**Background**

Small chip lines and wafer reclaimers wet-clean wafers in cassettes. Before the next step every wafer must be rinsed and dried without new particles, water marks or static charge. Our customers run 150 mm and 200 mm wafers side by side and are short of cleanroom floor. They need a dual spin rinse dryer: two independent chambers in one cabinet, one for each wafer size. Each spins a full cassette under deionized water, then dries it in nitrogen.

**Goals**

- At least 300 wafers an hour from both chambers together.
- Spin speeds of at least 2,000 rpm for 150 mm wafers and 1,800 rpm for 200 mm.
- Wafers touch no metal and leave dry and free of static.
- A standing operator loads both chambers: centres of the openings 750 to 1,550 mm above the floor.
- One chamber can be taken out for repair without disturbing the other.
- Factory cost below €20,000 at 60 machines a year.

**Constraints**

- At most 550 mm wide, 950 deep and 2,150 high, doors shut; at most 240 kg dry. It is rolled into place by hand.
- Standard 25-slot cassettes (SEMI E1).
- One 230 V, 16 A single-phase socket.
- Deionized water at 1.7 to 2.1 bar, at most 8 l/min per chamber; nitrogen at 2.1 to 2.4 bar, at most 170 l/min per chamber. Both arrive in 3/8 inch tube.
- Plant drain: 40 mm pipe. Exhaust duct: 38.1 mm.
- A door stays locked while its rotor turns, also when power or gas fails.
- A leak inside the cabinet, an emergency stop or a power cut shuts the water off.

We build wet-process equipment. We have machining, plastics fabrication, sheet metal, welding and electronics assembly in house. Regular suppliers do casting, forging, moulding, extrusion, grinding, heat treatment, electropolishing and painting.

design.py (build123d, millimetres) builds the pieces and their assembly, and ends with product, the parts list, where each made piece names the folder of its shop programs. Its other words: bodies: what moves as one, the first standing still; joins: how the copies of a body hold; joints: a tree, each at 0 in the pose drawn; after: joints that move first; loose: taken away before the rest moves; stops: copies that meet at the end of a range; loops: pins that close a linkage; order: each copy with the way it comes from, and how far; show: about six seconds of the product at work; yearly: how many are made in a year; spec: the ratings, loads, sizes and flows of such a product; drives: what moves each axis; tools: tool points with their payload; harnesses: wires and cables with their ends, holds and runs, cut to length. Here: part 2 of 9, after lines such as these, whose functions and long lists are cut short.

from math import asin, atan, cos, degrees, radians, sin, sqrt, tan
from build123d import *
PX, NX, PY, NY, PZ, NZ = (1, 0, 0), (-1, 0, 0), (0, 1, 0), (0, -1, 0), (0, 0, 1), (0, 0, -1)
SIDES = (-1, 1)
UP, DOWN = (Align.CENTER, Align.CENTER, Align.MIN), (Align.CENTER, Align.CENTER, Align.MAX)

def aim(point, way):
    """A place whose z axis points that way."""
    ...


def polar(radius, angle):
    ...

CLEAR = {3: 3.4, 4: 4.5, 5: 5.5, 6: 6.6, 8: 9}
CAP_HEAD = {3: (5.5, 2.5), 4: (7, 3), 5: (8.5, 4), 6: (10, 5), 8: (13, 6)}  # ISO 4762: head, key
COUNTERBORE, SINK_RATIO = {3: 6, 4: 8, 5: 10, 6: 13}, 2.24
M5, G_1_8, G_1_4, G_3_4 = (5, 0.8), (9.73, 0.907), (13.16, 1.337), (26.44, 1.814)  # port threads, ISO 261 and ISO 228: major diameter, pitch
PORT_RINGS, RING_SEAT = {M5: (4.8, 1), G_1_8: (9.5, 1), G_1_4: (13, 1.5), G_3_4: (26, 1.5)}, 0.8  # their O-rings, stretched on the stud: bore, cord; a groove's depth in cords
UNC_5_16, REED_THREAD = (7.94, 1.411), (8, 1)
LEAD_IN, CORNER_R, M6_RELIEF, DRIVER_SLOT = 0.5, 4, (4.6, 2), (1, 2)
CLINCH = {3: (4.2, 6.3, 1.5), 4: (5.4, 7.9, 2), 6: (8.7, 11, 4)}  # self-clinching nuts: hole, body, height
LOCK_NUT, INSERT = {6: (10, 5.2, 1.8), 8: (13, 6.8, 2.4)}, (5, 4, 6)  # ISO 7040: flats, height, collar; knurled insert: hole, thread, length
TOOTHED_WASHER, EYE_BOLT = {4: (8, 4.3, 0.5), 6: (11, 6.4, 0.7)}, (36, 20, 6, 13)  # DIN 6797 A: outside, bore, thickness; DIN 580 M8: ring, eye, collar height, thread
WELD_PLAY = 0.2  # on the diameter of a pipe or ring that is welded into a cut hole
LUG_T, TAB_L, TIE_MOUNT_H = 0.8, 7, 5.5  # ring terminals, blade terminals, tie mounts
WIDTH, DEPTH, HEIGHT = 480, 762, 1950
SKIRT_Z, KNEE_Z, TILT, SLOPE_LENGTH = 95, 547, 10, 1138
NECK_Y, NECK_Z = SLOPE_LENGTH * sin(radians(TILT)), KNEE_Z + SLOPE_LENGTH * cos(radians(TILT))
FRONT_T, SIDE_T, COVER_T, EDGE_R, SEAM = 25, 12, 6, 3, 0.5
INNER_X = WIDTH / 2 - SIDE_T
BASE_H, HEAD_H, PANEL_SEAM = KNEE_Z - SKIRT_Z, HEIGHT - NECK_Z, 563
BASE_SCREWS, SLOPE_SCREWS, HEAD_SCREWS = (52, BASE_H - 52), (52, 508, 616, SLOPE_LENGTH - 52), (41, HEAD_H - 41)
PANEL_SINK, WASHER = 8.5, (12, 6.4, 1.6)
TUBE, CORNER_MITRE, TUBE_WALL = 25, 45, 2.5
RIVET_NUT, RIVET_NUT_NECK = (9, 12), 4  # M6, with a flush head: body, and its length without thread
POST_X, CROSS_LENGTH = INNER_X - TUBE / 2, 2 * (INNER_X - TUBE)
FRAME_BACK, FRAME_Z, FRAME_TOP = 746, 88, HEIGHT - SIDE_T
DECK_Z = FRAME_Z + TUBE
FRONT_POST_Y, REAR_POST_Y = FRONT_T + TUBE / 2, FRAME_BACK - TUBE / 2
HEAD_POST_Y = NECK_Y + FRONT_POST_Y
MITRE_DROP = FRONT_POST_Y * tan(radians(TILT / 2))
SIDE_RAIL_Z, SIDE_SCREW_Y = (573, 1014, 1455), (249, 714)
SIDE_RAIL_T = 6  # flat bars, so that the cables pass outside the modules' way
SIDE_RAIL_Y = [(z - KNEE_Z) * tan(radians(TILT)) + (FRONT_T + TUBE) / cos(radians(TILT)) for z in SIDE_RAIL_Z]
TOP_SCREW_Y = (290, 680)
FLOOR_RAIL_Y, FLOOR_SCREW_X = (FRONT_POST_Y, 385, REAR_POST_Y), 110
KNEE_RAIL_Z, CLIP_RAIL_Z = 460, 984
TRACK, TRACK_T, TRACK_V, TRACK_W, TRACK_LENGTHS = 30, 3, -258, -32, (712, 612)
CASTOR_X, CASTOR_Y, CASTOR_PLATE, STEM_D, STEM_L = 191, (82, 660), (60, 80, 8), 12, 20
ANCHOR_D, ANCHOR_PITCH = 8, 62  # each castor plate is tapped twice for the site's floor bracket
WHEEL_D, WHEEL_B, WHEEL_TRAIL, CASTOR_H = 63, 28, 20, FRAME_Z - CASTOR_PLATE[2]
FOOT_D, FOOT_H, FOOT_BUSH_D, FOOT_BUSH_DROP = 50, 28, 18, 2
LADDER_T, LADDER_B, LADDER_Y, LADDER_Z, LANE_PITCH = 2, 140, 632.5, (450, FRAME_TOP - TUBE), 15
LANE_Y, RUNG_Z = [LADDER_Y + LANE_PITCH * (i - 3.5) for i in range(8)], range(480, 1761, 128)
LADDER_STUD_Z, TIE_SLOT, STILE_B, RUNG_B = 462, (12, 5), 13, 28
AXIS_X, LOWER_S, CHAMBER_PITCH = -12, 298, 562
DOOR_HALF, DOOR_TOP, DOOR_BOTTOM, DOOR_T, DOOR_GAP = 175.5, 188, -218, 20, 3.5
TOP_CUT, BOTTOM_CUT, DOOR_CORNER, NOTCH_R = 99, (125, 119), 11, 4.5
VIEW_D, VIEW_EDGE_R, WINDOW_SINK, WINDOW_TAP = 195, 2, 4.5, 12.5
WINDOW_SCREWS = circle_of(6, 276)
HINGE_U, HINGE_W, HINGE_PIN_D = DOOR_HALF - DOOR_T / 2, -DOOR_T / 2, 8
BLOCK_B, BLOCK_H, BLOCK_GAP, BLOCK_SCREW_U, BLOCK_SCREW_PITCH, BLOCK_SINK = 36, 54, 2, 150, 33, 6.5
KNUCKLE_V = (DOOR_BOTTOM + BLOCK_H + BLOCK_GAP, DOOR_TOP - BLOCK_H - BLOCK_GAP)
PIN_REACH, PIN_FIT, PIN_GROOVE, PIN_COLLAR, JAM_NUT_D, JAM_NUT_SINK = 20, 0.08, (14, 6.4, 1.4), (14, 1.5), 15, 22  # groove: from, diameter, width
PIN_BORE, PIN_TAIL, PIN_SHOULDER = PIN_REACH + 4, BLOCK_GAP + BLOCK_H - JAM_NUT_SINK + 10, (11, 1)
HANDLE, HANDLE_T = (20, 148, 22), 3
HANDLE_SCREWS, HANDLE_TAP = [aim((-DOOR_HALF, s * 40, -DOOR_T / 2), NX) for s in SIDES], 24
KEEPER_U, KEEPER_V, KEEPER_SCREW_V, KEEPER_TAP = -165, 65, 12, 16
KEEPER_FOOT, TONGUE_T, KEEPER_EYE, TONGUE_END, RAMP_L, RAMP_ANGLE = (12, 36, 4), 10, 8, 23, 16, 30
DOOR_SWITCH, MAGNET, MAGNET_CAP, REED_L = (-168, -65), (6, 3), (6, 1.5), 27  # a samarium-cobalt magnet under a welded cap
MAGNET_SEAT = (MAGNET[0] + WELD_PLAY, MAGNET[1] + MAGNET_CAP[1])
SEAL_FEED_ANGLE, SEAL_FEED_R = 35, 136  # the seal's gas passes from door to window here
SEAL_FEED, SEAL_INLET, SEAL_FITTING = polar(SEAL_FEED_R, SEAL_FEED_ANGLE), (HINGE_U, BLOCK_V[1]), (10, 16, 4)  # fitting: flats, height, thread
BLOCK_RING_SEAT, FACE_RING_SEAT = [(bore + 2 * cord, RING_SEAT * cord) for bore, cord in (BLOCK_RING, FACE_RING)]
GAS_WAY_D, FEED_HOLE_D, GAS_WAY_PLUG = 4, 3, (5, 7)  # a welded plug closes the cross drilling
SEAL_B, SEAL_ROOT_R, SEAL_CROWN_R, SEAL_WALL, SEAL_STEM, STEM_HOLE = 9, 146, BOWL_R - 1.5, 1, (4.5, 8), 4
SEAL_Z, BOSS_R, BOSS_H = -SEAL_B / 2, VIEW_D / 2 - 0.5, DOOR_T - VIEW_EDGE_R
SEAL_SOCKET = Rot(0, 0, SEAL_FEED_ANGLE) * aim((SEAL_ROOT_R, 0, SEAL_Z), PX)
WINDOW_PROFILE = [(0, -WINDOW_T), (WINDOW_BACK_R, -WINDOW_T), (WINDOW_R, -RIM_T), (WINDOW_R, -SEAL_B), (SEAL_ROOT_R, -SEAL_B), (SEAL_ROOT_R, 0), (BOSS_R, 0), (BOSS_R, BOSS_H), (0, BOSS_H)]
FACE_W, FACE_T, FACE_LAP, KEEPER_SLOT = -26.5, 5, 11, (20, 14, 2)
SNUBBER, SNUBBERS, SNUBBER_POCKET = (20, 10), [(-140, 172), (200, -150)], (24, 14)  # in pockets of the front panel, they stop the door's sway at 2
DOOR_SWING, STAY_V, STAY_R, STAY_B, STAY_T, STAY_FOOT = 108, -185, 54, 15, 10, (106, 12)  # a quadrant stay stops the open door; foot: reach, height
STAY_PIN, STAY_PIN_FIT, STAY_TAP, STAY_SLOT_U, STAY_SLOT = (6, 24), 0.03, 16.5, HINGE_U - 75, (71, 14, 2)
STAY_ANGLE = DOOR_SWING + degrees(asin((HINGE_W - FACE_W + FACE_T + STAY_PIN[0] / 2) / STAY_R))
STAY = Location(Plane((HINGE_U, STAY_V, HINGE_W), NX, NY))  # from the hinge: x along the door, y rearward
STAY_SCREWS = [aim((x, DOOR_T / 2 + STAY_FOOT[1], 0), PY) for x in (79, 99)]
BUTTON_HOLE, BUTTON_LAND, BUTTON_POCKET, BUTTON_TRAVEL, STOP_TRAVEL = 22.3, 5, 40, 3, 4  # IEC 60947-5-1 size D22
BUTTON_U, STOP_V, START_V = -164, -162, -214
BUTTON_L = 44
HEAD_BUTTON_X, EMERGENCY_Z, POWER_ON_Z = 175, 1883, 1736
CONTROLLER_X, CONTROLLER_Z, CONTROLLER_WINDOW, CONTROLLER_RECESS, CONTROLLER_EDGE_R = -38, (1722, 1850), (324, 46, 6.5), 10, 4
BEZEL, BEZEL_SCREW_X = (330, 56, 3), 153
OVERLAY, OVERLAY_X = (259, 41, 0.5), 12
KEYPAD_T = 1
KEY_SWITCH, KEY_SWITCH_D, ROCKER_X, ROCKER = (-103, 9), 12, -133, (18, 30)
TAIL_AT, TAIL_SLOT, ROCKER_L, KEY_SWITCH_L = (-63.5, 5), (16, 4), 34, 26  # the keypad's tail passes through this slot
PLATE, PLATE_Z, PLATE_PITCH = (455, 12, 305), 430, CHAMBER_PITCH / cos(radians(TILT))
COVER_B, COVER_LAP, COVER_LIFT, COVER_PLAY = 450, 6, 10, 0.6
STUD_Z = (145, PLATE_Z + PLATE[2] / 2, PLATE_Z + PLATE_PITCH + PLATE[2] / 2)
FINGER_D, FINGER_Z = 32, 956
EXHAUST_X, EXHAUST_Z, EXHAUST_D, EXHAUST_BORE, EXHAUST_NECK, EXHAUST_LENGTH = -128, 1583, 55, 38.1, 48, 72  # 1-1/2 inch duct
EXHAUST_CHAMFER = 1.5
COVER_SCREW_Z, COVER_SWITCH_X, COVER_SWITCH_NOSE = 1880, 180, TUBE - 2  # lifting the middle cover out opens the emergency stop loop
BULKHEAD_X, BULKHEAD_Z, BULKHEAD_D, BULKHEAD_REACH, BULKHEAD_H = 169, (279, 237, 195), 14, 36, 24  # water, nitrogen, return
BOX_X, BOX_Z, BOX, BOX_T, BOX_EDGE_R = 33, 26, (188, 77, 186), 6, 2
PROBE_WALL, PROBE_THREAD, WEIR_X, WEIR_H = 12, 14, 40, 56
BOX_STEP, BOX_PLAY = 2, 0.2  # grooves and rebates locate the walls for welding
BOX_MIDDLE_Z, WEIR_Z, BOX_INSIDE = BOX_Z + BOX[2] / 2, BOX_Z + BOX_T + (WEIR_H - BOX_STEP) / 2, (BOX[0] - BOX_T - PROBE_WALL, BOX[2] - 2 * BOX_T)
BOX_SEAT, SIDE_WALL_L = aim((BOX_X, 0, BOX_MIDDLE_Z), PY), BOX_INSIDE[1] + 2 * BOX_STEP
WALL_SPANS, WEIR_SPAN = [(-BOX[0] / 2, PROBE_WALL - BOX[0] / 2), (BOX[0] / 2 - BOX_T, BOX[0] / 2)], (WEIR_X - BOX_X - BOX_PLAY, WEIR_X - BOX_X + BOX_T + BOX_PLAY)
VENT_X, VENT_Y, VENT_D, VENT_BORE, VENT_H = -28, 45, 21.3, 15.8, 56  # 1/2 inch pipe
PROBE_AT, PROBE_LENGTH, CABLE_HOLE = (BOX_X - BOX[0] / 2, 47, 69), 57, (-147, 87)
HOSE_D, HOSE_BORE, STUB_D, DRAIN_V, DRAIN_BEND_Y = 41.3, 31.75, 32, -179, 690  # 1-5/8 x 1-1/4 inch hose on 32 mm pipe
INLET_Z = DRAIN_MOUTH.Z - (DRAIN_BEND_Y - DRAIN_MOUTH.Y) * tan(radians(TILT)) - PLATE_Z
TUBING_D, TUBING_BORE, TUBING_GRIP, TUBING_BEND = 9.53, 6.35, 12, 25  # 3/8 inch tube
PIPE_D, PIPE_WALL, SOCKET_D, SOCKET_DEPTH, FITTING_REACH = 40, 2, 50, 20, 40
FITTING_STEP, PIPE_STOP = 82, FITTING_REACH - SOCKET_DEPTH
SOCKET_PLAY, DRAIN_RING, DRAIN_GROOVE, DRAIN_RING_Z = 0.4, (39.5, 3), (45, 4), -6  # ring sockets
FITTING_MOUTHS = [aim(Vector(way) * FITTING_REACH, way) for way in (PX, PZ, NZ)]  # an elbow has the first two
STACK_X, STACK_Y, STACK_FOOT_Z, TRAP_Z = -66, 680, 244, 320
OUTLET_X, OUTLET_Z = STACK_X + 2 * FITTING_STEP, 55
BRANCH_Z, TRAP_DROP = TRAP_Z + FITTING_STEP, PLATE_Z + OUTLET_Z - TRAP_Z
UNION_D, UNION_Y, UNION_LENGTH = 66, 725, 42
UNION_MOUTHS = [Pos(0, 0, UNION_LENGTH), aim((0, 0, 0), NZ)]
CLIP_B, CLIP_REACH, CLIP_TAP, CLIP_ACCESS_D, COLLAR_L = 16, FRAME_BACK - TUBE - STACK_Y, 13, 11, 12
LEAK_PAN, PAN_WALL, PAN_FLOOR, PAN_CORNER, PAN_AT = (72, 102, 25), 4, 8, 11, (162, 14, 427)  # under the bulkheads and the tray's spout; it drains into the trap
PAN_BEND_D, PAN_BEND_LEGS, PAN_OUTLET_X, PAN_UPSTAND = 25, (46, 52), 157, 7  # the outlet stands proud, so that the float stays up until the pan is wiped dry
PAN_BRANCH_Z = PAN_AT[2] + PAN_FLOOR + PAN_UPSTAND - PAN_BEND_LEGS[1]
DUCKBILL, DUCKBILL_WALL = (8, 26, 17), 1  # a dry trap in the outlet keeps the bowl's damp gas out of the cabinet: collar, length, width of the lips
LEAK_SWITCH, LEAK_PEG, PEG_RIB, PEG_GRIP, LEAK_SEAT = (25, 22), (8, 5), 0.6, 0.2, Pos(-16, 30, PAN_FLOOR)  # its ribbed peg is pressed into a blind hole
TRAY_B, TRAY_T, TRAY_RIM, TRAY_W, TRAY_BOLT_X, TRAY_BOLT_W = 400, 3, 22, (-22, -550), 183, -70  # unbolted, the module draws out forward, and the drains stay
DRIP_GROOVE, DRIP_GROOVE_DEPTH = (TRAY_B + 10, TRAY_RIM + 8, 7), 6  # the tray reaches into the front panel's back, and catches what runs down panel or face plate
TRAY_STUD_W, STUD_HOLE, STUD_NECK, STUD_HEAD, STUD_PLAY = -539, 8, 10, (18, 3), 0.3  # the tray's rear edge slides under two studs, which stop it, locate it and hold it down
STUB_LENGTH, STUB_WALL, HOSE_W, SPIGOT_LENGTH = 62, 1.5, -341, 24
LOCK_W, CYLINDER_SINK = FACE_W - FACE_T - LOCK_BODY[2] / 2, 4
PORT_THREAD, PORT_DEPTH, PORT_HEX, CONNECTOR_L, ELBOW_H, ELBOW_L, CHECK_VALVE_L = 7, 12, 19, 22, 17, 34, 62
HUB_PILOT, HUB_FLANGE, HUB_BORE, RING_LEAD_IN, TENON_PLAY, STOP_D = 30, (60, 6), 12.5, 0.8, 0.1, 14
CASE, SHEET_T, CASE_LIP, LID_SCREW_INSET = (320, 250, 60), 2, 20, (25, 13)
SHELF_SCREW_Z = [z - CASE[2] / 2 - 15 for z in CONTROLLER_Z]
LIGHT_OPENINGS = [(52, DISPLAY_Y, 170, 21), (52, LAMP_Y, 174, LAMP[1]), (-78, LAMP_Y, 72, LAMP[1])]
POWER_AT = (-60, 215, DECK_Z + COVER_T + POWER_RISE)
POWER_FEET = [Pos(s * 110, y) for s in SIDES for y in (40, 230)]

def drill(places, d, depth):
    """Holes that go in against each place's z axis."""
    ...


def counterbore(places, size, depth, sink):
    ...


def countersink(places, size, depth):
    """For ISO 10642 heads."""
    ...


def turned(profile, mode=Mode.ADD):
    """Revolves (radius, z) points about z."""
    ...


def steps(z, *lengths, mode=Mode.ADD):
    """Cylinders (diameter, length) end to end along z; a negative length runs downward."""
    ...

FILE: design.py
def stepped(z, ends, mode=Mode.ADD):
    """Cylinders (diameter, z of the far end) end to end."""
    for d, end in ends:
        steps(z, (d, end - z), mode=mode)
        z = end


def symmetric(*right):
    """A polygon in the open sketch, from the corners of its right half."""
    Polygon(*right, *[(-x, y) for x, y in reversed(right)], align=None)


def hexagon(place, flats, height, mode=Mode.ADD):
    with BuildSketch(Plane(place)) as section:
        RegularPolygon(flats / 2, 6, major_radius=False)
    extrude(section.sketch, height, mode=mode)


def block(x, y, z, mode=Mode.ADD):
    """A box between limits."""
    with Locations(tuple(sum(span) / 2 for span in (x, y, z))):
        Box(*(abs(b - a) for a, b in (x, y, z)), mode=mode)


def folded(plane, corners, t, length):
    """Sheet whose middle runs through the corners, bent at an inner radius of t, half its length to each side of the plane."""
    with BuildSketch(plane) as section:
        with BuildLine():
            FilletPolyline(*corners, radius=1.5 * t)
        trace(line_width=t)
    extrude(section.sketch, length / 2, both=True)


def tabs(z, count, pitch, width=4.8):
    """A row of blade terminals along x, which stand on the face at z and point away from the origin."""
    with Locations((0, 0, z)), GridLocations(pitch, 0, count, 1):
        Box(0.8, width, TAB_L, align=UP if z > 0 else DOWN)


def port_stud(size, length=PORT_THREAD):
    """ISO 1179 stud end: the thread below z = 0, and a groove for its O-ring in the shoulder above."""
    cord = PORT_RINGS[size][1]
    steps(0, (size[0] + 2.5 * cord, RING_SEAT * cord), mode=Mode.SUBTRACT)
    steps(-length, (size[0], length + RING_SEAT * cord))


def make_sleeve(outside, bore, length):
    with BuildPart() as part:
        steps(0, (outside, length))
        steps(0, (bore, length), mode=Mode.SUBTRACT)
    return part.part


# ======== Standard parts ========

def make_cap_screw(d, length):
    head, key = CAP_HEAD[d]
    with BuildPart() as part:
        steps(-length, (d, length), (head, d))
        chamfer(part.edges().sort_by(Axis.Z)[-1], d / 12)
        hexagon(Pos(0, 0, d), key, -0.55 * d, Mode.SUBTRACT)
    return part.part


def make_countersunk_screw(d, length):
    with BuildPart() as part:
        turned([(0, 0), (0, -length), (d / 2, -length), (d / 2, -0.62 * d), (SINK_RATIO * d / 2, 0)])
        hexagon(Pos(), 0.65 * d, -0.44 * d, Mode.SUBTRACT)
    return part.part


def make_button_screw(d, length):
    with BuildPart() as part:
        steps(-length, (d, length), (1.9 * d, 0.55 * d))
        fillet(part.edges().sort_by(Axis.Z)[-1], 0.47 * d)
        hexagon(Pos(0, 0, 0.55 * d), 0.6 * d, -0.4 * d, Mode.SUBTRACT)
    return part.part


def make_pan_screw(d, length):
    head, high = {3: (5.6, 2.4), 4: (8, 3.1)}[d]
    with BuildPart() as part:
        steps(-length, (d, length), (head, high))
        fillet(part.edges().sort_by(Axis.Z)[-1], 0.55 * high)
        with Locations(Pos(0, 0, high), Pos(0, 0, high) * Rot(0, 0, 90)):
            Box(d, d / 5, d / 2, align=DOWN, mode=Mode.SUBTRACT)
    return part.part


def make_set_screw(d, length):
    with BuildPart() as part:
        steps(0, (d, -length))
        chamfer(part.edges().sort_by(Axis.Z)[0], d / 10)
        hexagon(Pos(), d / 2, -0.45 * d, Mode.SUBTRACT)
    return part.part


def make_nut(d, flats, height):
    with BuildPart() as part:
        hexagon(Pos(), flats, height)
        edge = min(flats / 16, height / 4)
        turned([(d / 2, 0), (flats / 2 - 0.1, 0), (0.58 * flats, edge), (0.58 * flats, height - edge), (flats / 2 - 0.1, height), (d / 2, height)], Mode.INTERSECT)
    return part.part


def make_lock_nut(d):
    flats, height, insert = LOCK_NUT[d]
    with BuildPart() as part:
        add(make_nut(d, flats, height))
        turned([(d / 2, height), (0.47 * flats, height), (0.4 * flats, height + insert), (d / 2, height + insert)])
    return part.part


def make_toothed_washer(d):
    """Drawn pressed flat."""
    outside, _, t = TOOTHED_WASHER[d]
    with BuildPart() as part:
        add(make_sleeve(*TOOTHED_WASHER[d]))
        with PolarLocations(outside / 2, 8):
            Box(outside / 5, outside / 7, t, align=UP, mode=Mode.SUBTRACT)
    return part.part


def make_eye_bolt():
    ring, eye, collar, length = EYE_BOLT
    with BuildPart() as part:
        steps(-length, (8, length), (eye, collar))
        with Locations(aim((0, 0, ring / 2 + LEAD_IN), PX)):
            Torus((ring + eye) / 4, (ring - eye) / 4)
    return part.part


def make_pin(d, length):
    with BuildPart() as part:
        steps(0, (d, length))
        chamfer(part.edges().filter_by(GeomType.CIRCLE), 0.2)
    return part.part


def make_clinch_nut(d):
    hole, body, high = CLINCH[d]
    with BuildPart() as part:
        steps(-0.9, (hole, 0.9), (body, high))
        Hole(d / 2)
    return part.part


def make_o_ring(bore, cord):
    with BuildPart() as part:
        Torus((bore + cord) / 2, cord / 2)
    return part.part


# ======== Frame: stainless tube, TIG welded. Each tube runs along z from its origin ========

def square_tube(length, start=0, end=0):
    """The ends are mitred by these angles about x."""
    with BuildSketch(Plane.XY.offset(-TUBE)) as section:
        RectangleRounded(TUBE, TUBE, TUBE_WALL)
        Rectangle(TUBE - 2 * TUBE_WALL, TUBE - 2 * TUBE_WALL, mode=Mode.SUBTRACT)
    extrude(section.sketch, length + 2 * TUBE)
    split(bisect_by=Plane(Rot(start, 0, 0)), keep=Keep.TOP)
    split(bisect_by=Plane(Pos(0, 0, length) * Rot(end, 0, 0)), keep=Keep.BOTTOM)


def tube_holes(heights, way, d=RIVET_NUT[0], through=False):
    drill([aim(Vector(way) * TUBE / 2 + Vector(0, 0, z), way) for z in heights], d, TUBE if through else 2 * TUBE_WALL)


def make_base_post():
    with BuildPart() as part:
        square_tube(KNEE_Z - MITRE_DROP - DECK_Z, end=-TILT / 2)
        tube_holes([SKIRT_Z + s - DECK_Z for s in BASE_SCREWS], NY)
    return part.part


def make_slope_post():
    with BuildPart() as part:
        square_tube(SLOPE_LENGTH, TILT / 2, TILT / 2)
        tube_holes([s - MITRE_DROP for s in SLOPE_SCREWS], NY)
    return part.part


def make_head_post():
    foot = NECK_Z - MITRE_DROP
    with BuildPart() as part:
        square_tube(FRAME_TOP - foot, start=-TILT / 2)
        tube_holes([s + MITRE_DROP for s in HEAD_SCREWS], NY)
        tube_holes([z - foot for z in SHELF_SCREW_Z], PX, through=True)
    return part.part


def make_rear_post():
    with BuildPart() as part:
        square_tube(FRAME_TOP - DECK_Z)
        tube_holes([z - DECK_Z for z in (*STUD_Z, COVER_SCREW_Z)], PY)
        tube_holes([z - DECK_Z for z in SHELF_SCREW_Z], PX, through=True)
    return part.part


def make_bottom_rail():
    with BuildPart() as part:
        square_tube(REAR_POST_Y - FRONT_T, end=CORNER_MITRE)
    return part.part


def make_top_rail():
    start = HEAD_POST_Y + TUBE / 2
    with BuildPart() as part:
        square_tube(FRAME_BACK - TUBE - start)
        tube_holes([y - start for y in TOP_SCREW_Y], NY)
    return part.part


def make_side_rail(level):
    start = SIDE_RAIL_Y[level]
    with BuildPart() as part:
        block((-SIDE_RAIL_T / 2, SIDE_RAIL_T / 2), (-TUBE / 2, TUBE / 2), (-TUBE, FRAME_BACK - TUBE - start))
        split(bisect_by=Plane(Rot(-TILT, 0, 0)), keep=Keep.TOP)
        drill([aim((SIDE_RAIL_T / 2, 0, y - start), PX) for y in SIDE_SCREW_Y], 6, SIDE_RAIL_T)
    return part.part


def make_cable_ladder():
    """y is the height over the floor. The cables are tied to the bridges between the slots of each rung."""
    low, high = LADDER_Z
    with BuildPart() as part:
        with BuildSketch():
            with Locations((0, (low + high) / 2)):
                RectangleRounded(LADDER_B, high - low, CORNER_R)
            for z, above in zip(RUNG_Z, [*RUNG_Z[1:], high]):
                with Locations((0, z)), GridLocations(LANE_PITCH, 0, len(LANE_Y) + 1, 1):
                    SlotOverall(*TIE_SLOT, rotation=90, mode=Mode.SUBTRACT)
                with Locations((0, (z + above) / 2)):
                    RectangleRounded(LADDER_B - 2 * STILE_B, above - z - RUNG_B, 6, mode=Mode.SUBTRACT)
            with Locations((0, LADDER_STUD_Z)):
                Circle(2, mode=Mode.SUBTRACT)
        extrude(amount=LADDER_T / 2, both=True)
    return part.part


def make_cross_rail():
    with BuildPart() as part:
        square_tube(CROSS_LENGTH)
        tube_holes([CROSS_LENGTH / 2], NY, 3)  # weld vent
    return part.part


def make_floor_rail():
    with BuildPart() as part:
        square_tube(CROSS_LENGTH)
        tube_holes([CROSS_LENGTH / 2 + s * FLOOR_SCREW_X for s in SIDES], PY)
    return part.part


def make_foot_rail():
    """Its mitres close the bottom rails' rear ends."""
    with BuildPart() as part:
        square_tube(2 * POST_X, -CORNER_MITRE, CORNER_MITRE)
        tube_holes([POST_X + s * FLOOR_SCREW_X for s in SIDES], NX)
        tube_holes([POST_X + s * CASTOR_X for s in SIDES], NX, FOOT_BUSH_D, through=True)
    return part.part


def clip_holes(z, way):
    """A pipe clip stands on that side; its screw goes in through the wall opposite."""
    tube_holes([z], way, CLEAR[6])
    tube_holes([z], -Vector(way), CLIP_ACCESS_D)


def make_clip_rail():
    with BuildPart() as part:
        square_tube(CROSS_LENGTH)
        clip_holes(CROSS_LENGTH / 2 + OUTLET_X, NX)
        tube_holes([CROSS_LENGTH / 2 + COVER_SWITCH_X], NX, REED_THREAD[0], through=True)
    return part.part


def make_outlet_rail():
    """Between the lower tracks; it carries the drain stack."""
    with BuildPart() as part:
        square_tube(CROSS_LENGTH - 2 * TRACK_T)
        clip_holes(CROSS_LENGTH / 2 - TRACK_T + STACK_X, PX)
    return part.part


def make_rivet_nut():
    with BuildPart() as part:
        steps(0, (RIVET_NUT[0], -RIVET_NUT[1]))
        stepped(0, [(7.5, -RIVET_NUT_NECK), (6, -RIVET_NUT[1])], Mode.SUBTRACT)
    return part.part


def angle_bar(leg, t, length):
    with BuildSketch() as section:
        Polygon((0, 0), (leg, 0), (leg, t), (t, t), (t, leg), (0, leg), align=None)
    extrude(section.sketch, length)


def make_track(level, side):
    """An angle with its corner on the z axis, running to -z; the tray lies on the face x = 0 of a left track, y = 0 of a right one."""
    across = CROSS_LENGTH / 2 - TRAY_BOLT_X
    with BuildPart() as part:
        angle_bar(TRACK, TRACK_T, -TRACK_LENGTHS[level])
        for d, w in ((RIVET_NUT[0], TRAY_BOLT_W), (STUD_HOLE, TRAY_STUD_W)):
            drill([aim((across, 0, w - TRACK_W), NY) if side > 0 else aim((0, across, w - TRACK_W), NX)], d, TRACK_T)
    return part.part


def make_tray_stud():
    """Plug-welded into its track, whose face is z = 0."""
    with BuildPart() as part:
        steps(-TRACK_T, (STUD_HOLE - TENON_PLAY, TRACK_T), (STUD_NECK, TRAY_T + STUD_PLAY), STUD_HEAD)
        chamfer(part.edges().filter_by(GeomType.CIRCLE).group_by(SortBy.RADIUS)[-1], 2 * LEAD_IN)
    return part.part


def make_castor_plate():
    with BuildPart() as part:
        with BuildSketch():
            RectangleRounded(*CASTOR_PLATE[:2], CORNER_R)
            Circle(FOOT_BUSH_D / 2, mode=Mode.SUBTRACT)
        extrude(amount=CASTOR_PLATE[2])
        drill([(0, s * ANCHOR_PITCH / 2, CASTOR_PLATE[2]) for s in SIDES], ANCHOR_D, CASTOR_PLATE[2])
    return part.part


def make_foot_bush():
    return make_sleeve(FOOT_BUSH_D - TENON_PLAY, STEM_D, TUBE + FOOT_BUSH_DROP)


def make_castor_stem():
    """A swivel castor's stem and upper race; the origin is on the floor."""
    with BuildPart() as part:
        steps(CASTOR_H - 14, (STEM_D - 0.1, 10), (44, 4), (STEM_D, STEM_L))
    return part.part


def make_castor_fork():
    top, axle = CASTOR_H, (WHEEL_TRAIL, WHEEL_D / 2)
    with BuildPart() as part:
        with BuildSketch(Plane.YZ) as cheek:
            Polygon((-21, top - 10), (axle[0] - 9, axle[1] - 9), (axle[0] + 11, axle[1] - 9), (26, top - 10), align=None)
            fillet(cheek.vertices().group_by(Axis.Y)[0], 8)
        extrude(amount=WHEEL_B / 2 + 4, both=True)
        block((-WHEEL_B / 2 - 0.5, WHEEL_B / 2 + 0.5), (-40, 60), (0, top - 14), Mode.SUBTRACT)
        steps(top - 10, (50, 6))
        drill([(0, 0, top)], STEM_D, 14)
        with Locations(aim((0, *axle), PX)):
            Cylinder(4, WHEEL_B + 14)
    return part.part


def make_castor_wheel():
    with BuildPart() as part:
        Cylinder(WHEEL_D / 2, WHEEL_B)
        fillet(part.edges().filter_by(GeomType.CIRCLE), 4)
        Hole(4.05)
    return part.part


def make_levelling_foot():
    with BuildPart() as part:
        turned([(0, 0), (FOOT_D / 2, 0), (FOOT_D / 2, 9), (13, FOOT_H), (6, FOOT_H), (6, 14), (0, 14)])
    return part.part


def make_foot_stem():
    with BuildPart() as part:
        steps(14, (12, DECK_Z - 16))
        hexagon(Pos(0, 0, FOOT_H), 17, 8)
    return part.part


# ======== Panels: routed polypropylene ========

def make_side_panel(side):
    """Its outer face is x = 0."""
    lip = SIDE_T + SEAM
    drop = lip * tan(radians(TILT / 2))
    with BuildPart() as part:
        with BuildSketch(Plane.YZ):
            Polygon((lip, SKIRT_Z), (DEPTH, SKIRT_Z), (DEPTH, HEIGHT), (NECK_Y + lip, HEIGHT), (NECK_Y + lip, NECK_Z - drop), (lip, KNEE_Z - drop), align=None)
        extrude(amount=-SIDE_T)
        countersink([aim((0, y, z), PX) for y in SIDE_SCREW_Y for z in SIDE_RAIL_Z], 6, SIDE_T)
        if side < 0:
            mirror(about=Plane.YZ, mode=Mode.REPLACE)
    return part.part


def make_top_panel():
    with BuildPart() as part:
        block((-INNER_X + SEAM, INNER_X - SEAM), (NECK_Y + FRONT_T + SEAM, DEPTH), (0, -SIDE_T))
        countersink([(s * POST_X, y, 0) for s in SIDES for y in TOP_SCREW_Y], 6, SIDE_T)
    return part.part


def make_floor_panel():
    with BuildPart() as part:
        block((-CROSS_LENGTH / 2 + 3, CROSS_LENGTH / 2 - 3), (FRONT_T + 1, FRAME_BACK), (0, -COVER_T))
        countersink([(s * FLOOR_SCREW_X, y, 0) for s in SIDES for y in FLOOR_RAIL_Y], 6, COVER_T)
        drill([Pos(*POWER_AT[:2]) * place for place in POWER_FEET], INSERT[0], COVER_T)
    return part.part


def front_blank(low, high, screws):
    """A front panel with its face at z = 0: rounded long edges, and rebates behind them for the side panels."""
    half = WIDTH / 2
    with BuildSketch(Plane.XZ.offset(-high)) as section:
        Polygon((half, 0), (-half, 0), (-half, -SIDE_T), (SEAM - INNER_X, -SIDE_T), (SEAM - INNER_X, -FRONT_T),
                (INNER_X - SEAM, -FRONT_T), (INNER_X - SEAM, -SIDE_T), (half, -SIDE_T), align=None)
        fillet(section.vertices().group_by(Axis.Y)[-1], EDGE_R)
    extrude(section.sketch, high - low)
    counterbore([(s * POST_X, y, 0) for s in SIDES for y in screws], 6, FRONT_T, PANEL_SINK)


def button_seats(points):
    drill([(*p, 0) for p in points], BUTTON_HOLE, FRONT_T)
    drill([(*p, -BUTTON_LAND) for p in points], BUTTON_POCKET, FRONT_T)


def door_outline(grow=0):
    with BuildSketch() as outline:
        Polygon((DOOR_HALF, DOOR_BOTTOM), (DOOR_HALF, DOOR_TOP), (TOP_CUT - DOOR_HALF, DOOR_TOP), (-DOOR_HALF, DOOR_TOP - TOP_CUT),
                (-DOOR_HALF, DOOR_BOTTOM + BOTTOM_CUT[1]), (BOTTOM_CUT[0] - DOOR_HALF, DOOR_BOTTOM), align=None)
        fillet(outline.vertices(), DOOR_CORNER)
        if grow:
            offset(amount=grow)
    return outline.sketch


def make_base_panel():
    with BuildPart() as part:
        front_blank(0, BASE_H, BASE_SCREWS)
        split(bisect_by=Plane(Pos(0, BASE_H - SEAM) * Rot(-90 - TILT, 0, 0)), keep=Keep.BOTTOM)
    return part.part


def drip_groove(level):
    """On the back of a chamber panel."""
    with BuildSketch(Plane.XY.offset(-FRONT_T)) as groove, Locations((0, LOWER_S + level * CHAMBER_PITCH + TRACK_V + TRAY_RIM / 2)):
        RectangleRounded(*DRIP_GROOVE)
    return groove.sketch


def make_chamber_panel(level):
    """y runs up the slope from the knee."""
    low, high = ((0, PANEL_SEAM - SEAM), (PANEL_SEAM, SLOPE_LENGTH))[level]
    middle = LOWER_S + level * CHAMBER_PITCH
    with BuildPart() as part:
        front_blank(low, high, SLOPE_SCREWS[2 * level:2 * level + 2])
        extrude(Pos(AXIS_X, middle) * door_outline(DOOR_GAP), -FRONT_T, mode=Mode.SUBTRACT)
        fillet(part.faces().sort_by(Axis.Z)[-1].inner_wires().sort_by(SortBy.LENGTH)[-1].edges(), EDGE_R)
        button_seats([(AXIS_X + BUTTON_U, middle + v) for v in (STOP_V, START_V)])
        drill([aim((AXIS_X + u, middle + v, -FRONT_T), NZ) for u, v in SNUBBERS], *SNUBBER_POCKET)
        extrude(drip_groove(level), DRIP_GROOVE_DEPTH, mode=Mode.SUBTRACT)
    return part.part


def make_control_panel():
    middles = [(CONTROLLER_X, z - NECK_Z) for z in CONTROLLER_Z]
    with BuildPart() as part:
        front_blank(-FRONT_T, HEAD_H, HEAD_SCREWS)
        split(bisect_by=Plane(Pos(0, SEAM) * Rot(-90 - TILT / 2, 0, 0)), keep=Keep.TOP)
        with BuildSketch(), Locations(*middles):
            RectangleRounded(*CONTROLLER_WINDOW)
        extrude(amount=-FRONT_T, mode=Mode.SUBTRACT)
        windows = part.faces().sort_by(Axis.Z)[-1].inner_wires().sort_by(SortBy.LENGTH)[-2:]
        fillet(windows.edges(), CONTROLLER_EDGE_R)
        with BuildSketch(Plane.XY.offset(-CONTROLLER_RECESS)), Locations(*middles):
            RectangleRounded(BEZEL[0] + 6, CASE[2] + 12, CONTROLLER_WINDOW[2])
        extrude(amount=-FRONT_T, mode=Mode.SUBTRACT)
        button_seats([(HEAD_BUTTON_X, z - NECK_Z) for z in (EMERGENCY_Z, POWER_ON_Z)])
    return part.part


# ======== Buttons: the panel's face is z = 0 ========

def make_button_body(terminals=2):
    with BuildPart() as part:
        steps(-BUTTON_L, (21, 12), (22, 32), (33, 11))
        fillet(part.edges().sort_by(Axis.Z)[-1], 3)
        drill([(0, 0, 11)], 24.2, 6 + BUTTON_TRAVEL)
        tabs(-BUTTON_L, terminals, 7, 2.8)
    return part.part


def make_button_cap():
    with BuildPart() as part:
        steps(5, (24, 7))
        fillet(part.edges().sort_by(Axis.Z)[-1], 1)
    return part.part


def make_emergency_body():
    with BuildPart() as part:
        steps(-BUTTON_L - 1, (21, 12), (22, 33), (29, 12))
        drill([(0, 0, 12)], 16.2, 7 + STOP_TRAVEL)
        tabs(-BUTTON_L - 1, 2, 7, 2.8)
    return part.part


def make_emergency_head():
    with BuildPart() as part:
        steps(5, (16, 7 + STOP_TRAVEL), (30, 4), (42, 13))
        fillet(part.edges().sort_by(Axis.Z)[-1], 6)
    return part.part


# ======== Door ========

def door_blank():
    """The outline, notched for the hinge blocks and the handle."""
    with BuildSketch() as plate:
        add(door_outline())
        for v, way in zip(KNUCKLE_V, SIDES):
            with Locations((DOOR_HALF, v + way * BLOCK_H)):
                RectangleRounded(2 * (BLOCK_B + BLOCK_GAP), 2 * BLOCK_H, NOTCH_R, mode=Mode.SUBTRACT)
        with Locations((HANDLE_T - DOOR_HALF, 0)):
            RectangleRounded(HANDLE_T + 2 * NOTCH_R, HANDLE[1] + 2 * NOTCH_R, NOTCH_R, align=(Align.MAX, Align.CENTER), mode=Mode.SUBTRACT)
    return plate.sketch


def make_door():
    with BuildPart() as part:
        extrude(door_blank(), -DOOR_T)
        # The hinge edge is half round about the pins.
        block((HINGE_U, DOOR_HALF), KNUCKLE_V, (0, -DOOR_T), Mode.SUBTRACT)
        with Locations(aim((HINGE_U, KNUCKLE_V[0], HINGE_W), PY)):
            Cylinder(DOOR_T / 2, KNUCKLE_V[1] - KNUCKLE_V[0], align=UP)
        drill([(0, 0, 0)], VIEW_D, DOOR_T)
        fillet(part.faces().sort_by(Axis.Z)[-1].inner_wires()[0].edges(), VIEW_EDGE_R)
        counterbore(WINDOW_SCREWS, 4, DOOR_T, WINDOW_SINK)
        drill([aim((HINGE_U, KNUCKLE_V[0], HINGE_W), NY), aim((HINGE_U, KNUCKLE_V[1], HINGE_W), PY)], HINGE_PIN_D, PIN_BORE)
        drill(HANDLE_SCREWS, 4, HANDLE_TAP)
        drill([aim((KEEPER_U, KEEPER_V + s * KEEPER_SCREW_V, -DOOR_T), NZ) for s in SIDES], 4, KEEPER_TAP)
        drill([aim((*DOOR_SWITCH, -DOOR_T), NZ)], *MAGNET_SEAT)
        drill([STAY * screw * Pos(0, 0, -STAY_FOOT[1]) for screw in STAY_SCREWS], 5, STAY_TAP)
        # Gas way from the upper pin to the window
        with Locations(aim((HINGE_U, KNUCKLE_V[1] - PIN_BORE, HINGE_W), PY)):
            Cone(GAS_WAY_D / 2, HINGE_PIN_D / 2 - 0.1, 1.15, align=DOWN, mode=Mode.SUBTRACT)
        drill([aim((HINGE_U, KNUCKLE_V[1], HINGE_W), PY)], GAS_WAY_D, KNUCKLE_V[1] - SEAL_FEED[1])
        drill([aim((DOOR_HALF, SEAL_FEED[1], HINGE_W), PX)], GAS_WAY_PLUG[0], DOOR_HALF - SEAL_FEED[0] + FEED_HOLE_D)
        drill([aim((*SEAL_FEED, -DOOR_T), NZ)], FEED_HOLE_D, DOOR_T / 2)
        drill([aim((*SEAL_FEED, -DOOR_T), NZ)], *FACE_RING_SEAT)
    return part.part


def make_welded_plug(size):
    with BuildPart() as part:
        steps(0, size)
    return part.part


def make_door_stay():
    """It swings through a slot in the face plate until its cross pin meets the plate's back."""
    (reach, high), back = STAY_FOOT, DOOR_T / 2
    with BuildPart() as part:
        with BuildSketch() as outline:
            with BuildLine():
                middle = CenterArc((0, 0), STAY_R, 0, STAY_ANGLE)
            SlotArc(middle, STAY_B)
            with Locations((STAY_R, back)):
                Rectangle(reach - STAY_R, high, align=(Align.MIN, Align.MIN))
                Rectangle(STAY_R, STAY_R, align=(Align.CENTER, Align.MAX), mode=Mode.SUBTRACT)
            fillet(outline.vertices().filter_by_position(Axis.Y, back + high - 1, back + high + 1), CORNER_R / 2)
        extrude(amount=STAY_T / 2, both=True)
        drill([(*polar(STAY_R, STAY_ANGLE), STAY_T / 2)], STAY_PIN[0] - STAY_PIN_FIT, STAY_T)
        drill(STAY_SCREWS, CLEAR[5], high)
    return part.part

def make_handle():
    """A pull let into the door's edge, with its lip turned toward the window."""
    lip, length, high = HANDLE
    u, w = HANDLE_T / 2 - DOOR_HALF, high - HANDLE_T / 2
    with BuildPart() as part:
        folded(Plane.XZ, [(u, 1 - DOOR_T), (u, w), (lip - DOOR_HALF, w)], HANDLE_T, length)
        countersink(HANDLE_SCREWS, 4, HANDLE_T)
    return part.part


def make_hinge_block(upper):
    """The origin is in the face, over the middle of the pin's bore. Both blocks are drawn as the upper one, and the lower is mirrored."""
    outer = DOOR_HALF - HINGE_U
    knuckle = aim((0, -BLOCK_H / 2, HINGE_W), NY)
    with BuildPart() as part:
        with BuildSketch() as outline:
            with Locations((outer - BLOCK_B / 2, 0)):
                Rectangle(BLOCK_B, BLOCK_H)
            fillet(outline.vertices().group_by(Axis.Y)[-1].sort_by(Axis.X)[-1], DOOR_CORNER)
            fillet(outline.vertices().group_by(Axis.Y)[0].sort_by(Axis.X)[0], 3)
        extrude(amount=FACE_W)
        counterbore([(BLOCK_SCREW_U - HINGE_U, s * BLOCK_SCREW_PITCH / 2, 0) for s in SIDES], 5, -FACE_W, BLOCK_SINK)
        if upper:
            drill([knuckle], HINGE_PIN_D, BLOCK_H / 2 + 4)
            drill([aim((0, 0, FACE_W), NZ)], *BLOCK_RING_SEAT)  # the seal's gas comes through the face plate
            drill([aim((0, 0, FACE_W), NZ)], GAS_WAY_D, HINGE_W - FACE_W)
        else:
            drill([knuckle], 6, BLOCK_H)
            drill([aim((0, BLOCK_H / 2, HINGE_W), PY)], JAM_NUT_D, JAM_NUT_SINK)
            mirror(about=Plane.XZ, mode=Mode.REPLACE)
    return part.part


def make_upper_pin():
    """Pressed into the door up to its shoulder at z = 0; hollow for the seal's gas, with an O-ring groove at each end."""
    start, root, width = PIN_GROOVE
    with BuildPart() as part:
        for s in SIDES:
            stepped(0, [(HINGE_PIN_D - s * PIN_FIT, s * start), (root, s * (start + width)), (HINGE_PIN_D - s * PIN_FIT, s * PIN_REACH)])
        steps(0, PIN_SHOULDER)
        chamfer([part.edges().sort_by(Axis.Z)[i] for i in (0, -1)], LEAD_IN)
        Hole(2)
    return part.part


def make_lower_pin():
    """The door rests on the collar at z = 0; the M6 end, with its screwdriver slot, sets the door's height."""
    collar, high = PIN_COLLAR
    with BuildPart() as part:
        steps(PIN_REACH, (HINGE_PIN_D - PIN_FIT, -PIN_REACH), (collar, -high), (M6_RELIEF[0], -M6_RELIEF[1]), (6, high + M6_RELIEF[1] - PIN_TAIL))
        chamfer([part.edges().sort_by(Axis.Z)[i] for i in (0, -1)], LEAD_IN)
        with Locations((0, 0, -PIN_TAIL)):
            Box(6, *DRIVER_SLOT, align=UP, mode=Mode.SUBTRACT)
    return part.part


def make_window():
    """z = 0 lies on the back of the door; the boss fills the door's opening."""
    with BuildPart() as part:
        turned(WINDOW_PROFILE)
        drill(WINDOW_SCREWS, 4, WINDOW_TAP)
        drill([(*SEAL_FEED, 0)], FEED_HOLE_D, -SEAL_Z)
        drill([SEAL_SOCKET], STEM_HOLE, SEAL_ROOT_R - SEAL_FEED_R + FEED_HOLE_D)
    return part.part


def make_door_seal():
    """An endless tube between the window's rim and the door, with its stem pushed into the window. It clears the bowl ring until nitrogen swells it."""
    depth, (stem_d, stem_l) = SEAL_CROWN_R - SEAL_ROOT_R, SEAL_STEM
    with BuildPart() as part:
        with Locations(SEAL_SOCKET * Pos(0, 0, -stem_l)):
            Cylinder(stem_d / 2, stem_l + SEAL_WALL / 2, align=UP)
        with BuildSketch(Plane.XZ), Locations((SEAL_ROOT_R + depth / 2, SEAL_Z)):
            RectangleRounded(depth, SEAL_B, 2 * SEAL_WALL)
            RectangleRounded(depth - 2 * SEAL_WALL, SEAL_B - 2 * SEAL_WALL, SEAL_WALL, mode=Mode.SUBTRACT)
        revolve(axis=Axis.Z)
        drill([SEAL_SOCKET * Pos(0, 0, depth / 2)], 2, stem_l + depth)
    return part.part


def keeper_screws():
    return [aim((0, s * KEEPER_SCREW_V, -KEEPER_FOOT[2]), NZ) for s in SIDES]


def make_keeper():
    """A tongue on the back of the door. Its ramp lifts a shot pin, which then drops into the eye."""
    eye, half = LOCK_W + DOOR_T, TONGUE_T / 2
    tip = eye - TONGUE_END
    with BuildPart() as part:
        Box(*KEEPER_FOOT, align=DOWN)
        with BuildSketch(Plane.YZ):
            Polygon((-half, 0), (-half, tip), (half - RAMP_L * tan(radians(RAMP_ANGLE)), tip), (half, tip + RAMP_L), (half, 0), align=None)
        extrude(amount=KEEPER_FOOT[0] / 2, both=True)
        drill([aim((0, half, eye), PY)], KEEPER_EYE, TONGUE_T - 1)  # blind, so that no wire can push the pin back
        countersink(keeper_screws(), 4, KEEPER_FOOT[2])
    return part.part


# ======== Rear plates, covers and drain boxes ========

def box_grooves():
    """For a drain box's walls, and for its weir; about the middle of its face, with y downward."""
    with BuildSketch() as ring:
        RectangleRounded(BOX[0] + 2 * BOX_PLAY, BOX[2] + 2 * BOX_PLAY, BOX_EDGE_R + BOX_PLAY)
        with Locations(((PROBE_WALL - BOX_T) / 2, 0)):
            Rectangle(*(side - 2 * BOX_PLAY for side in BOX_INSIDE), mode=Mode.SUBTRACT)
    with BuildSketch() as weir, Locations((sum(WEIR_SPAN) / 2, (BOX_INSIDE[1] - WEIR_H) / 2)):
        SlotCenterToCenter(WEIR_H, BOX_T + 2 * BOX_PLAY, rotation=90)
    return ring.sketch, weir.sketch


def make_service_plate():
    b, t, high = PLATE
    with BuildPart() as part:
        block((-b / 2, b / 2), (-t, 0), (0, high))
        for span in ((0, COVER_LAP + COVER_LIFT), (high - COVER_LAP, high)):  # rebates that hold the covers
            block((-b / 2, b / 2), (-t, COVER_T + COVER_PLAY - t), span, Mode.SUBTRACT)
        for points, d in (([(s * POST_X, high / 2) for s in SIDES], CLEAR[6]), ([(BULKHEAD_X, z) for z in BULKHEAD_Z], BULKHEAD_D + 0.5),
                          ([CABLE_HOLE], FINGER_D), ([(AXIS_X, INLET_Z)], STUB_D + WELD_PLAY), ([(OUTLET_X, OUTLET_Z)], PIPE_D + WELD_PLAY)):
            drill([aim((x, 0, z), PY) for x, z in points], d, t)
        for groove in box_grooves():
            extrude(BOX_SEAT * groove, -BOX_STEP, mode=Mode.SUBTRACT)
    return part.part


def make_middle_cover():
    foot = PLATE_Z + PLATE[2] - COVER_LAP
    with BuildPart() as part:
        block((-COVER_B / 2, COVER_B / 2), (0, COVER_T), (0, PLATE_PITCH - PLATE[2] + 2 * COVER_LAP))
        drill([aim((0, COVER_T, FINGER_Z - foot), PY)], FINGER_D, COVER_T)
        drill([aim((COVER_SWITCH_X, 0, CLIP_RAIL_Z - foot), NY)], *MAGNET_SEAT)
    return part.part


def make_upper_cover():
    foot = PLATE_Z + PLATE_PITCH + PLATE[2] - COVER_LAP
    with BuildPart() as part:
        block((-PLATE[0] / 2, PLATE[0] / 2), (0, COVER_T), (0, FRAME_TOP - 1 - foot))
        drill([aim((EXHAUST_X, COVER_T, EXHAUST_Z - foot), PY)], EXHAUST_NECK + WELD_PLAY, COVER_T)
        countersink([aim((s * POST_X, COVER_T, COVER_SCREW_Z - foot), PY) for s in SIDES], 6, COVER_T)
    return part.part


def make_exhaust_socket():
    with BuildPart() as part:
        steps(-COVER_T, (EXHAUST_NECK, COVER_T), (EXHAUST_D, EXHAUST_LENGTH))
        Hole(EXHAUST_BORE / 2)
        chamfer(part.edges().group_by(Axis.Z)[-1], EXHAUST_CHAMFER)
    return part.part


def make_box_face():
    with BuildPart() as part:
        with BuildSketch():
            RectangleRounded(BOX[0], BOX[2], BOX_EDGE_R + BOX_PLAY)
        extrude(amount=BOX_T)
        fillet(part.edges().group_by(Axis.Z)[-1], BOX_EDGE_R)
        for groove in box_grooves():
            extrude(groove, BOX_STEP, mode=Mode.SUBTRACT)
    return part.part


def make_box_wall(length, t=BOX_T):
    """A strip that is let into the service plate, whose face is y = 0, and into the box's face."""
    with BuildPart() as part:
        block((-length / 2, length / 2), (-BOX_STEP, BOX[1] - BOX_T + BOX_STEP), (0, t))
    return part.part


def make_weir():
    return make_box_wall(WEIR_H + BOX_STEP)


def box_lid(housings):
    """Floor or top, with its outside up and the housings for the walls below."""
    add(make_box_wall(BOX[0]))
    fillet(edges().filter_by(Axis.Y).group_by(Axis.Z)[-1], BOX_EDGE_R)
    for span in housings:
        block(span, (-BOX_STEP, BOX[1]), (0, BOX_STEP), Mode.SUBTRACT)


def make_box_floor():
    with BuildPart() as part:
        box_lid([(-b, -a) for a, b in (*WALL_SPANS, WEIR_SPAN)])
    return part.part


def make_box_top():
    with BuildPart() as part:
        box_lid(WALL_SPANS)
        drill([(VENT_X - BOX_X, VENT_Y, BOX_T)], VENT_D + WELD_PLAY, BOX_T)
    return part.part


def make_probe_wall():
    """The probe's port is G3/4."""
    with BuildPart() as part:
        add(make_box_wall(SIDE_WALL_L, PROBE_WALL))
        drill([(BOX_MIDDLE_Z - PROBE_AT[2], PROBE_AT[1], PROBE_WALL)], G_3_4[0], PROBE_WALL)
    return part.part


def make_vent_pipe():
    return make_sleeve(VENT_D, VENT_BORE, VENT_H + BOX_T)


def make_inlet_spigot():
    return make_sleeve(STUB_D, STUB_D - 2 * PIPE_WALL, PLATE[1] + SPIGOT_LENGTH)


def make_outlet_spigot():
    return make_sleeve(PIPE_D, PIPE_D - 2 * PIPE_WALL, FRAME_BACK + PLATE[1] - STACK_Y - PIPE_STOP)


def make_probe():
    """Resistivity cell; z = 0 is the outside of the box."""
    with BuildPart() as part:
        steps(0, (32, 12), (25, PROBE_LENGTH - 12))
        hexagon(Pos(0, 0, 12), 33, 12)
        port_stud(G_3_4, PROBE_THREAD)
        steps(-PROBE_THREAD, (13, -56))
    return part.part


def make_bulkhead(flats):
    """Bulkhead union for 3/8 inch tube; z = 0 is the outside of the plate."""
    with BuildPart() as part:
        steps(-BULKHEAD_REACH, (BULKHEAD_D, BULKHEAD_REACH + BULKHEAD_H))
        hexagon(Pos(), 21, 6)
        hexagon(Pos(0, 0, 9), flats, 13)
        Hole(TUBING_BORE / 2)
        drill([Pos(0, 0, BULKHEAD_H), aim((0, 0, -BULKHEAD_REACH), NZ)], TUBING_D, TUBING_GRIP)
    return part.part


def make_dust_plug():
    with BuildPart() as part:
        steps(-8, (TUBING_D, 8), (13, 8))
        fillet(part.edges().sort_by(Axis.Z)[-1], 4)
    return part.part


def pipe_sockets(mouths, depth, ring):
    """Sockets for fusion welding; with a ring, the first is a push fit."""
    drill(mouths, PIPE_D, depth)
    if ring:
        drill(mouths[:1], PIPE_D + SOCKET_PLAY, depth)
        drill([mouths[0] * Pos(0, 0, DRAIN_RING_Z + DRAIN_GROOVE[1] / 2)], *DRAIN_GROOVE)


def make_drain_fitting(tee=False, ring=False):
    """Elbow with sockets toward +x and +z; the tee has a third toward -z."""
    mouths, bend = FITTING_MOUTHS[:2 + tee], SOCKET_D / 2 + 1
    with BuildPart() as part:
        for d, mode in ((SOCKET_D - 3, Mode.ADD), (PIPE_D - 2 * PIPE_WALL, Mode.SUBTRACT)):
            with Locations(*mouths):
                Cylinder(d / 2, FITTING_REACH - (0 if tee else bend), align=DOWN, mode=mode)
            if not tee:
                with BuildSketch(Plane.XY.offset(bend)):
                    Circle(d / 2)
                revolve(axis=Axis((bend, 0, bend), NY), revolution_arc=90, mode=mode)
        with Locations(*mouths):
            Cylinder(SOCKET_D / 2, 12, align=DOWN)
        pipe_sockets(mouths, SOCKET_DEPTH, ring)
    return part.part


def make_drain_pipe(centres):
    """The pipe between two fittings whose centres are so far apart; it starts in the first one's socket."""
    with BuildPart() as part:
        steps(PIPE_STOP, (PIPE_D, centres - 2 * PIPE_STOP))
        Hole(PIPE_D / 2 - PIPE_WALL, centres)
    return part.part


def make_trap_pipe():
    """The leak pan's bend is welded into its side."""
    with BuildPart() as part:
        add(make_drain_pipe(TRAP_DROP))
        drill([aim((PIPE_D / 2, 0, PAN_BRANCH_Z - TRAP_Z), PX)], PAN_BEND_D, PIPE_D / 2)
    return part.part


def make_leak_pan():
    b, length, high = LEAK_PAN
    with BuildPart() as part:
        with BuildSketch():
            RectangleRounded(b, length, PAN_CORNER)
        extrude(amount=high)
        with BuildSketch(Plane.XY.offset(PAN_FLOOR)):
            RectangleRounded(b - 2 * PAN_WALL, length - 2 * PAN_WALL, PAN_CORNER - PAN_WALL)
        extrude(amount=high, mode=Mode.SUBTRACT)
        drill([(PAN_OUTLET_X - PAN_AT[0], -PAN_AT[1], PAN_FLOOR)], PAN_BEND_D + WELD_PLAY, PAN_FLOOR)
        drill([LEAK_SEAT], LEAK_PEG[0], LEAK_PEG[1] + LEAD_IN)
    return part.part


def make_pan_bend():
    return make_tube([(-PAN_BEND_LEGS[0], 0, 0), (0, 0, 0), (0, 0, PAN_BEND_LEGS[1])], PAN_BEND_D, PAN_BEND_D - 2 * PIPE_WALL, PAN_BEND_D)


def make_duckbill():
    """It hangs by its flange at z = 0; the lips are drawn just parted."""
    (collar, length, lips), wall, r = DUCKBILL, DUCKBILL_WALL, PAN_BEND_D / 2 - PIPE_WALL
    with BuildPart() as part:
        steps(0, (PAN_BEND_D, wall))
        for inset, mode in ((0, Mode.ADD), (wall, Mode.SUBTRACT)):
            steps(-collar, (2 * (r - inset), collar + wall), mode=mode)
            with BuildSketch(Plane.XY.offset(-collar)):
                Circle(r - inset)
            with BuildSketch(Plane.XY.offset(-length)):
                Ellipse(lips / 2 - inset, 1.5 * wall - inset)
            loft(mode=mode)
    return part.part


def make_drain_union():
    with BuildPart() as part:
        steps(0, (54, 16), (UNION_D, UNION_LENGTH - 16))
        fillet(part.edges().sort_by(Axis.Z)[-1], 3)
        Hole(PIPE_D / 2 - PIPE_WALL)
        pipe_sockets(UNION_MOUTHS, STACK_Y + FITTING_STEP - PIPE_STOP - UNION_Y, ring=True)
        turned([(25.5, UNION_LENGTH), (25.5, UNION_LENGTH - 6), (28, UNION_LENGTH - 6), (28, UNION_LENGTH)], Mode.SUBTRACT)
    return part.part


def make_stack_clip():
    """A pipe clip about z, with a boss tapped M6 toward the rail."""
    with BuildPart() as part:
        Cylinder(PIPE_D / 2 + 3, CLIP_B)
        with Locations(aim((0, 0, 0), PY)):
            Cylinder(7, CLIP_REACH, align=UP)
        Hole(PIPE_D / 2)
        drill([aim((0, CLIP_REACH, 0), PY)], 6, CLIP_TAP)
    return part.part


def make_stack_collar():
    return make_sleeve(SOCKET_D, PIPE_D + WELD_PLAY, COLLAR_L)


# ======== Controller fronts: the bezel's face is z = 0 ========

def make_bezel():
    with BuildPart() as part:
        with BuildSketch():
            RectangleRounded(*BEZEL[:2], 3)
            with Locations((ROCKER_X, 0)):
                RectangleRounded(*ROCKER, 1.5, mode=Mode.SUBTRACT)
            with Locations(KEY_SWITCH):
                Circle(KEY_SWITCH_D / 2 + 0.1, mode=Mode.SUBTRACT)
            for x, y, b, high in LIGHT_OPENINGS:
                with Locations((x, y)):
                    RectangleRounded(b, high, 2, mode=Mode.SUBTRACT)
            with Locations(TAIL_AT):
                SlotOverall(*TAIL_SLOT, mode=Mode.SUBTRACT)
        extrude(amount=-BEZEL[2])
        drill([(s * BEZEL_SCREW_X, 0, 0) for s in SIDES], CLEAR[4], BEZEL[2])
    return part.part


def make_keypad():
    """The dark membrane with the keys; the displays and lamps shine through it."""
    with BuildPart() as part:
        with Locations((OVERLAY_X, 0)):
            Box(*OVERLAY[:2], KEYPAD_T, align=UP)
        drill([(*KEY_SWITCH, KEYPAD_T)], KEY_SWITCH_D + 0.5, KEYPAD_T)
    return part.part
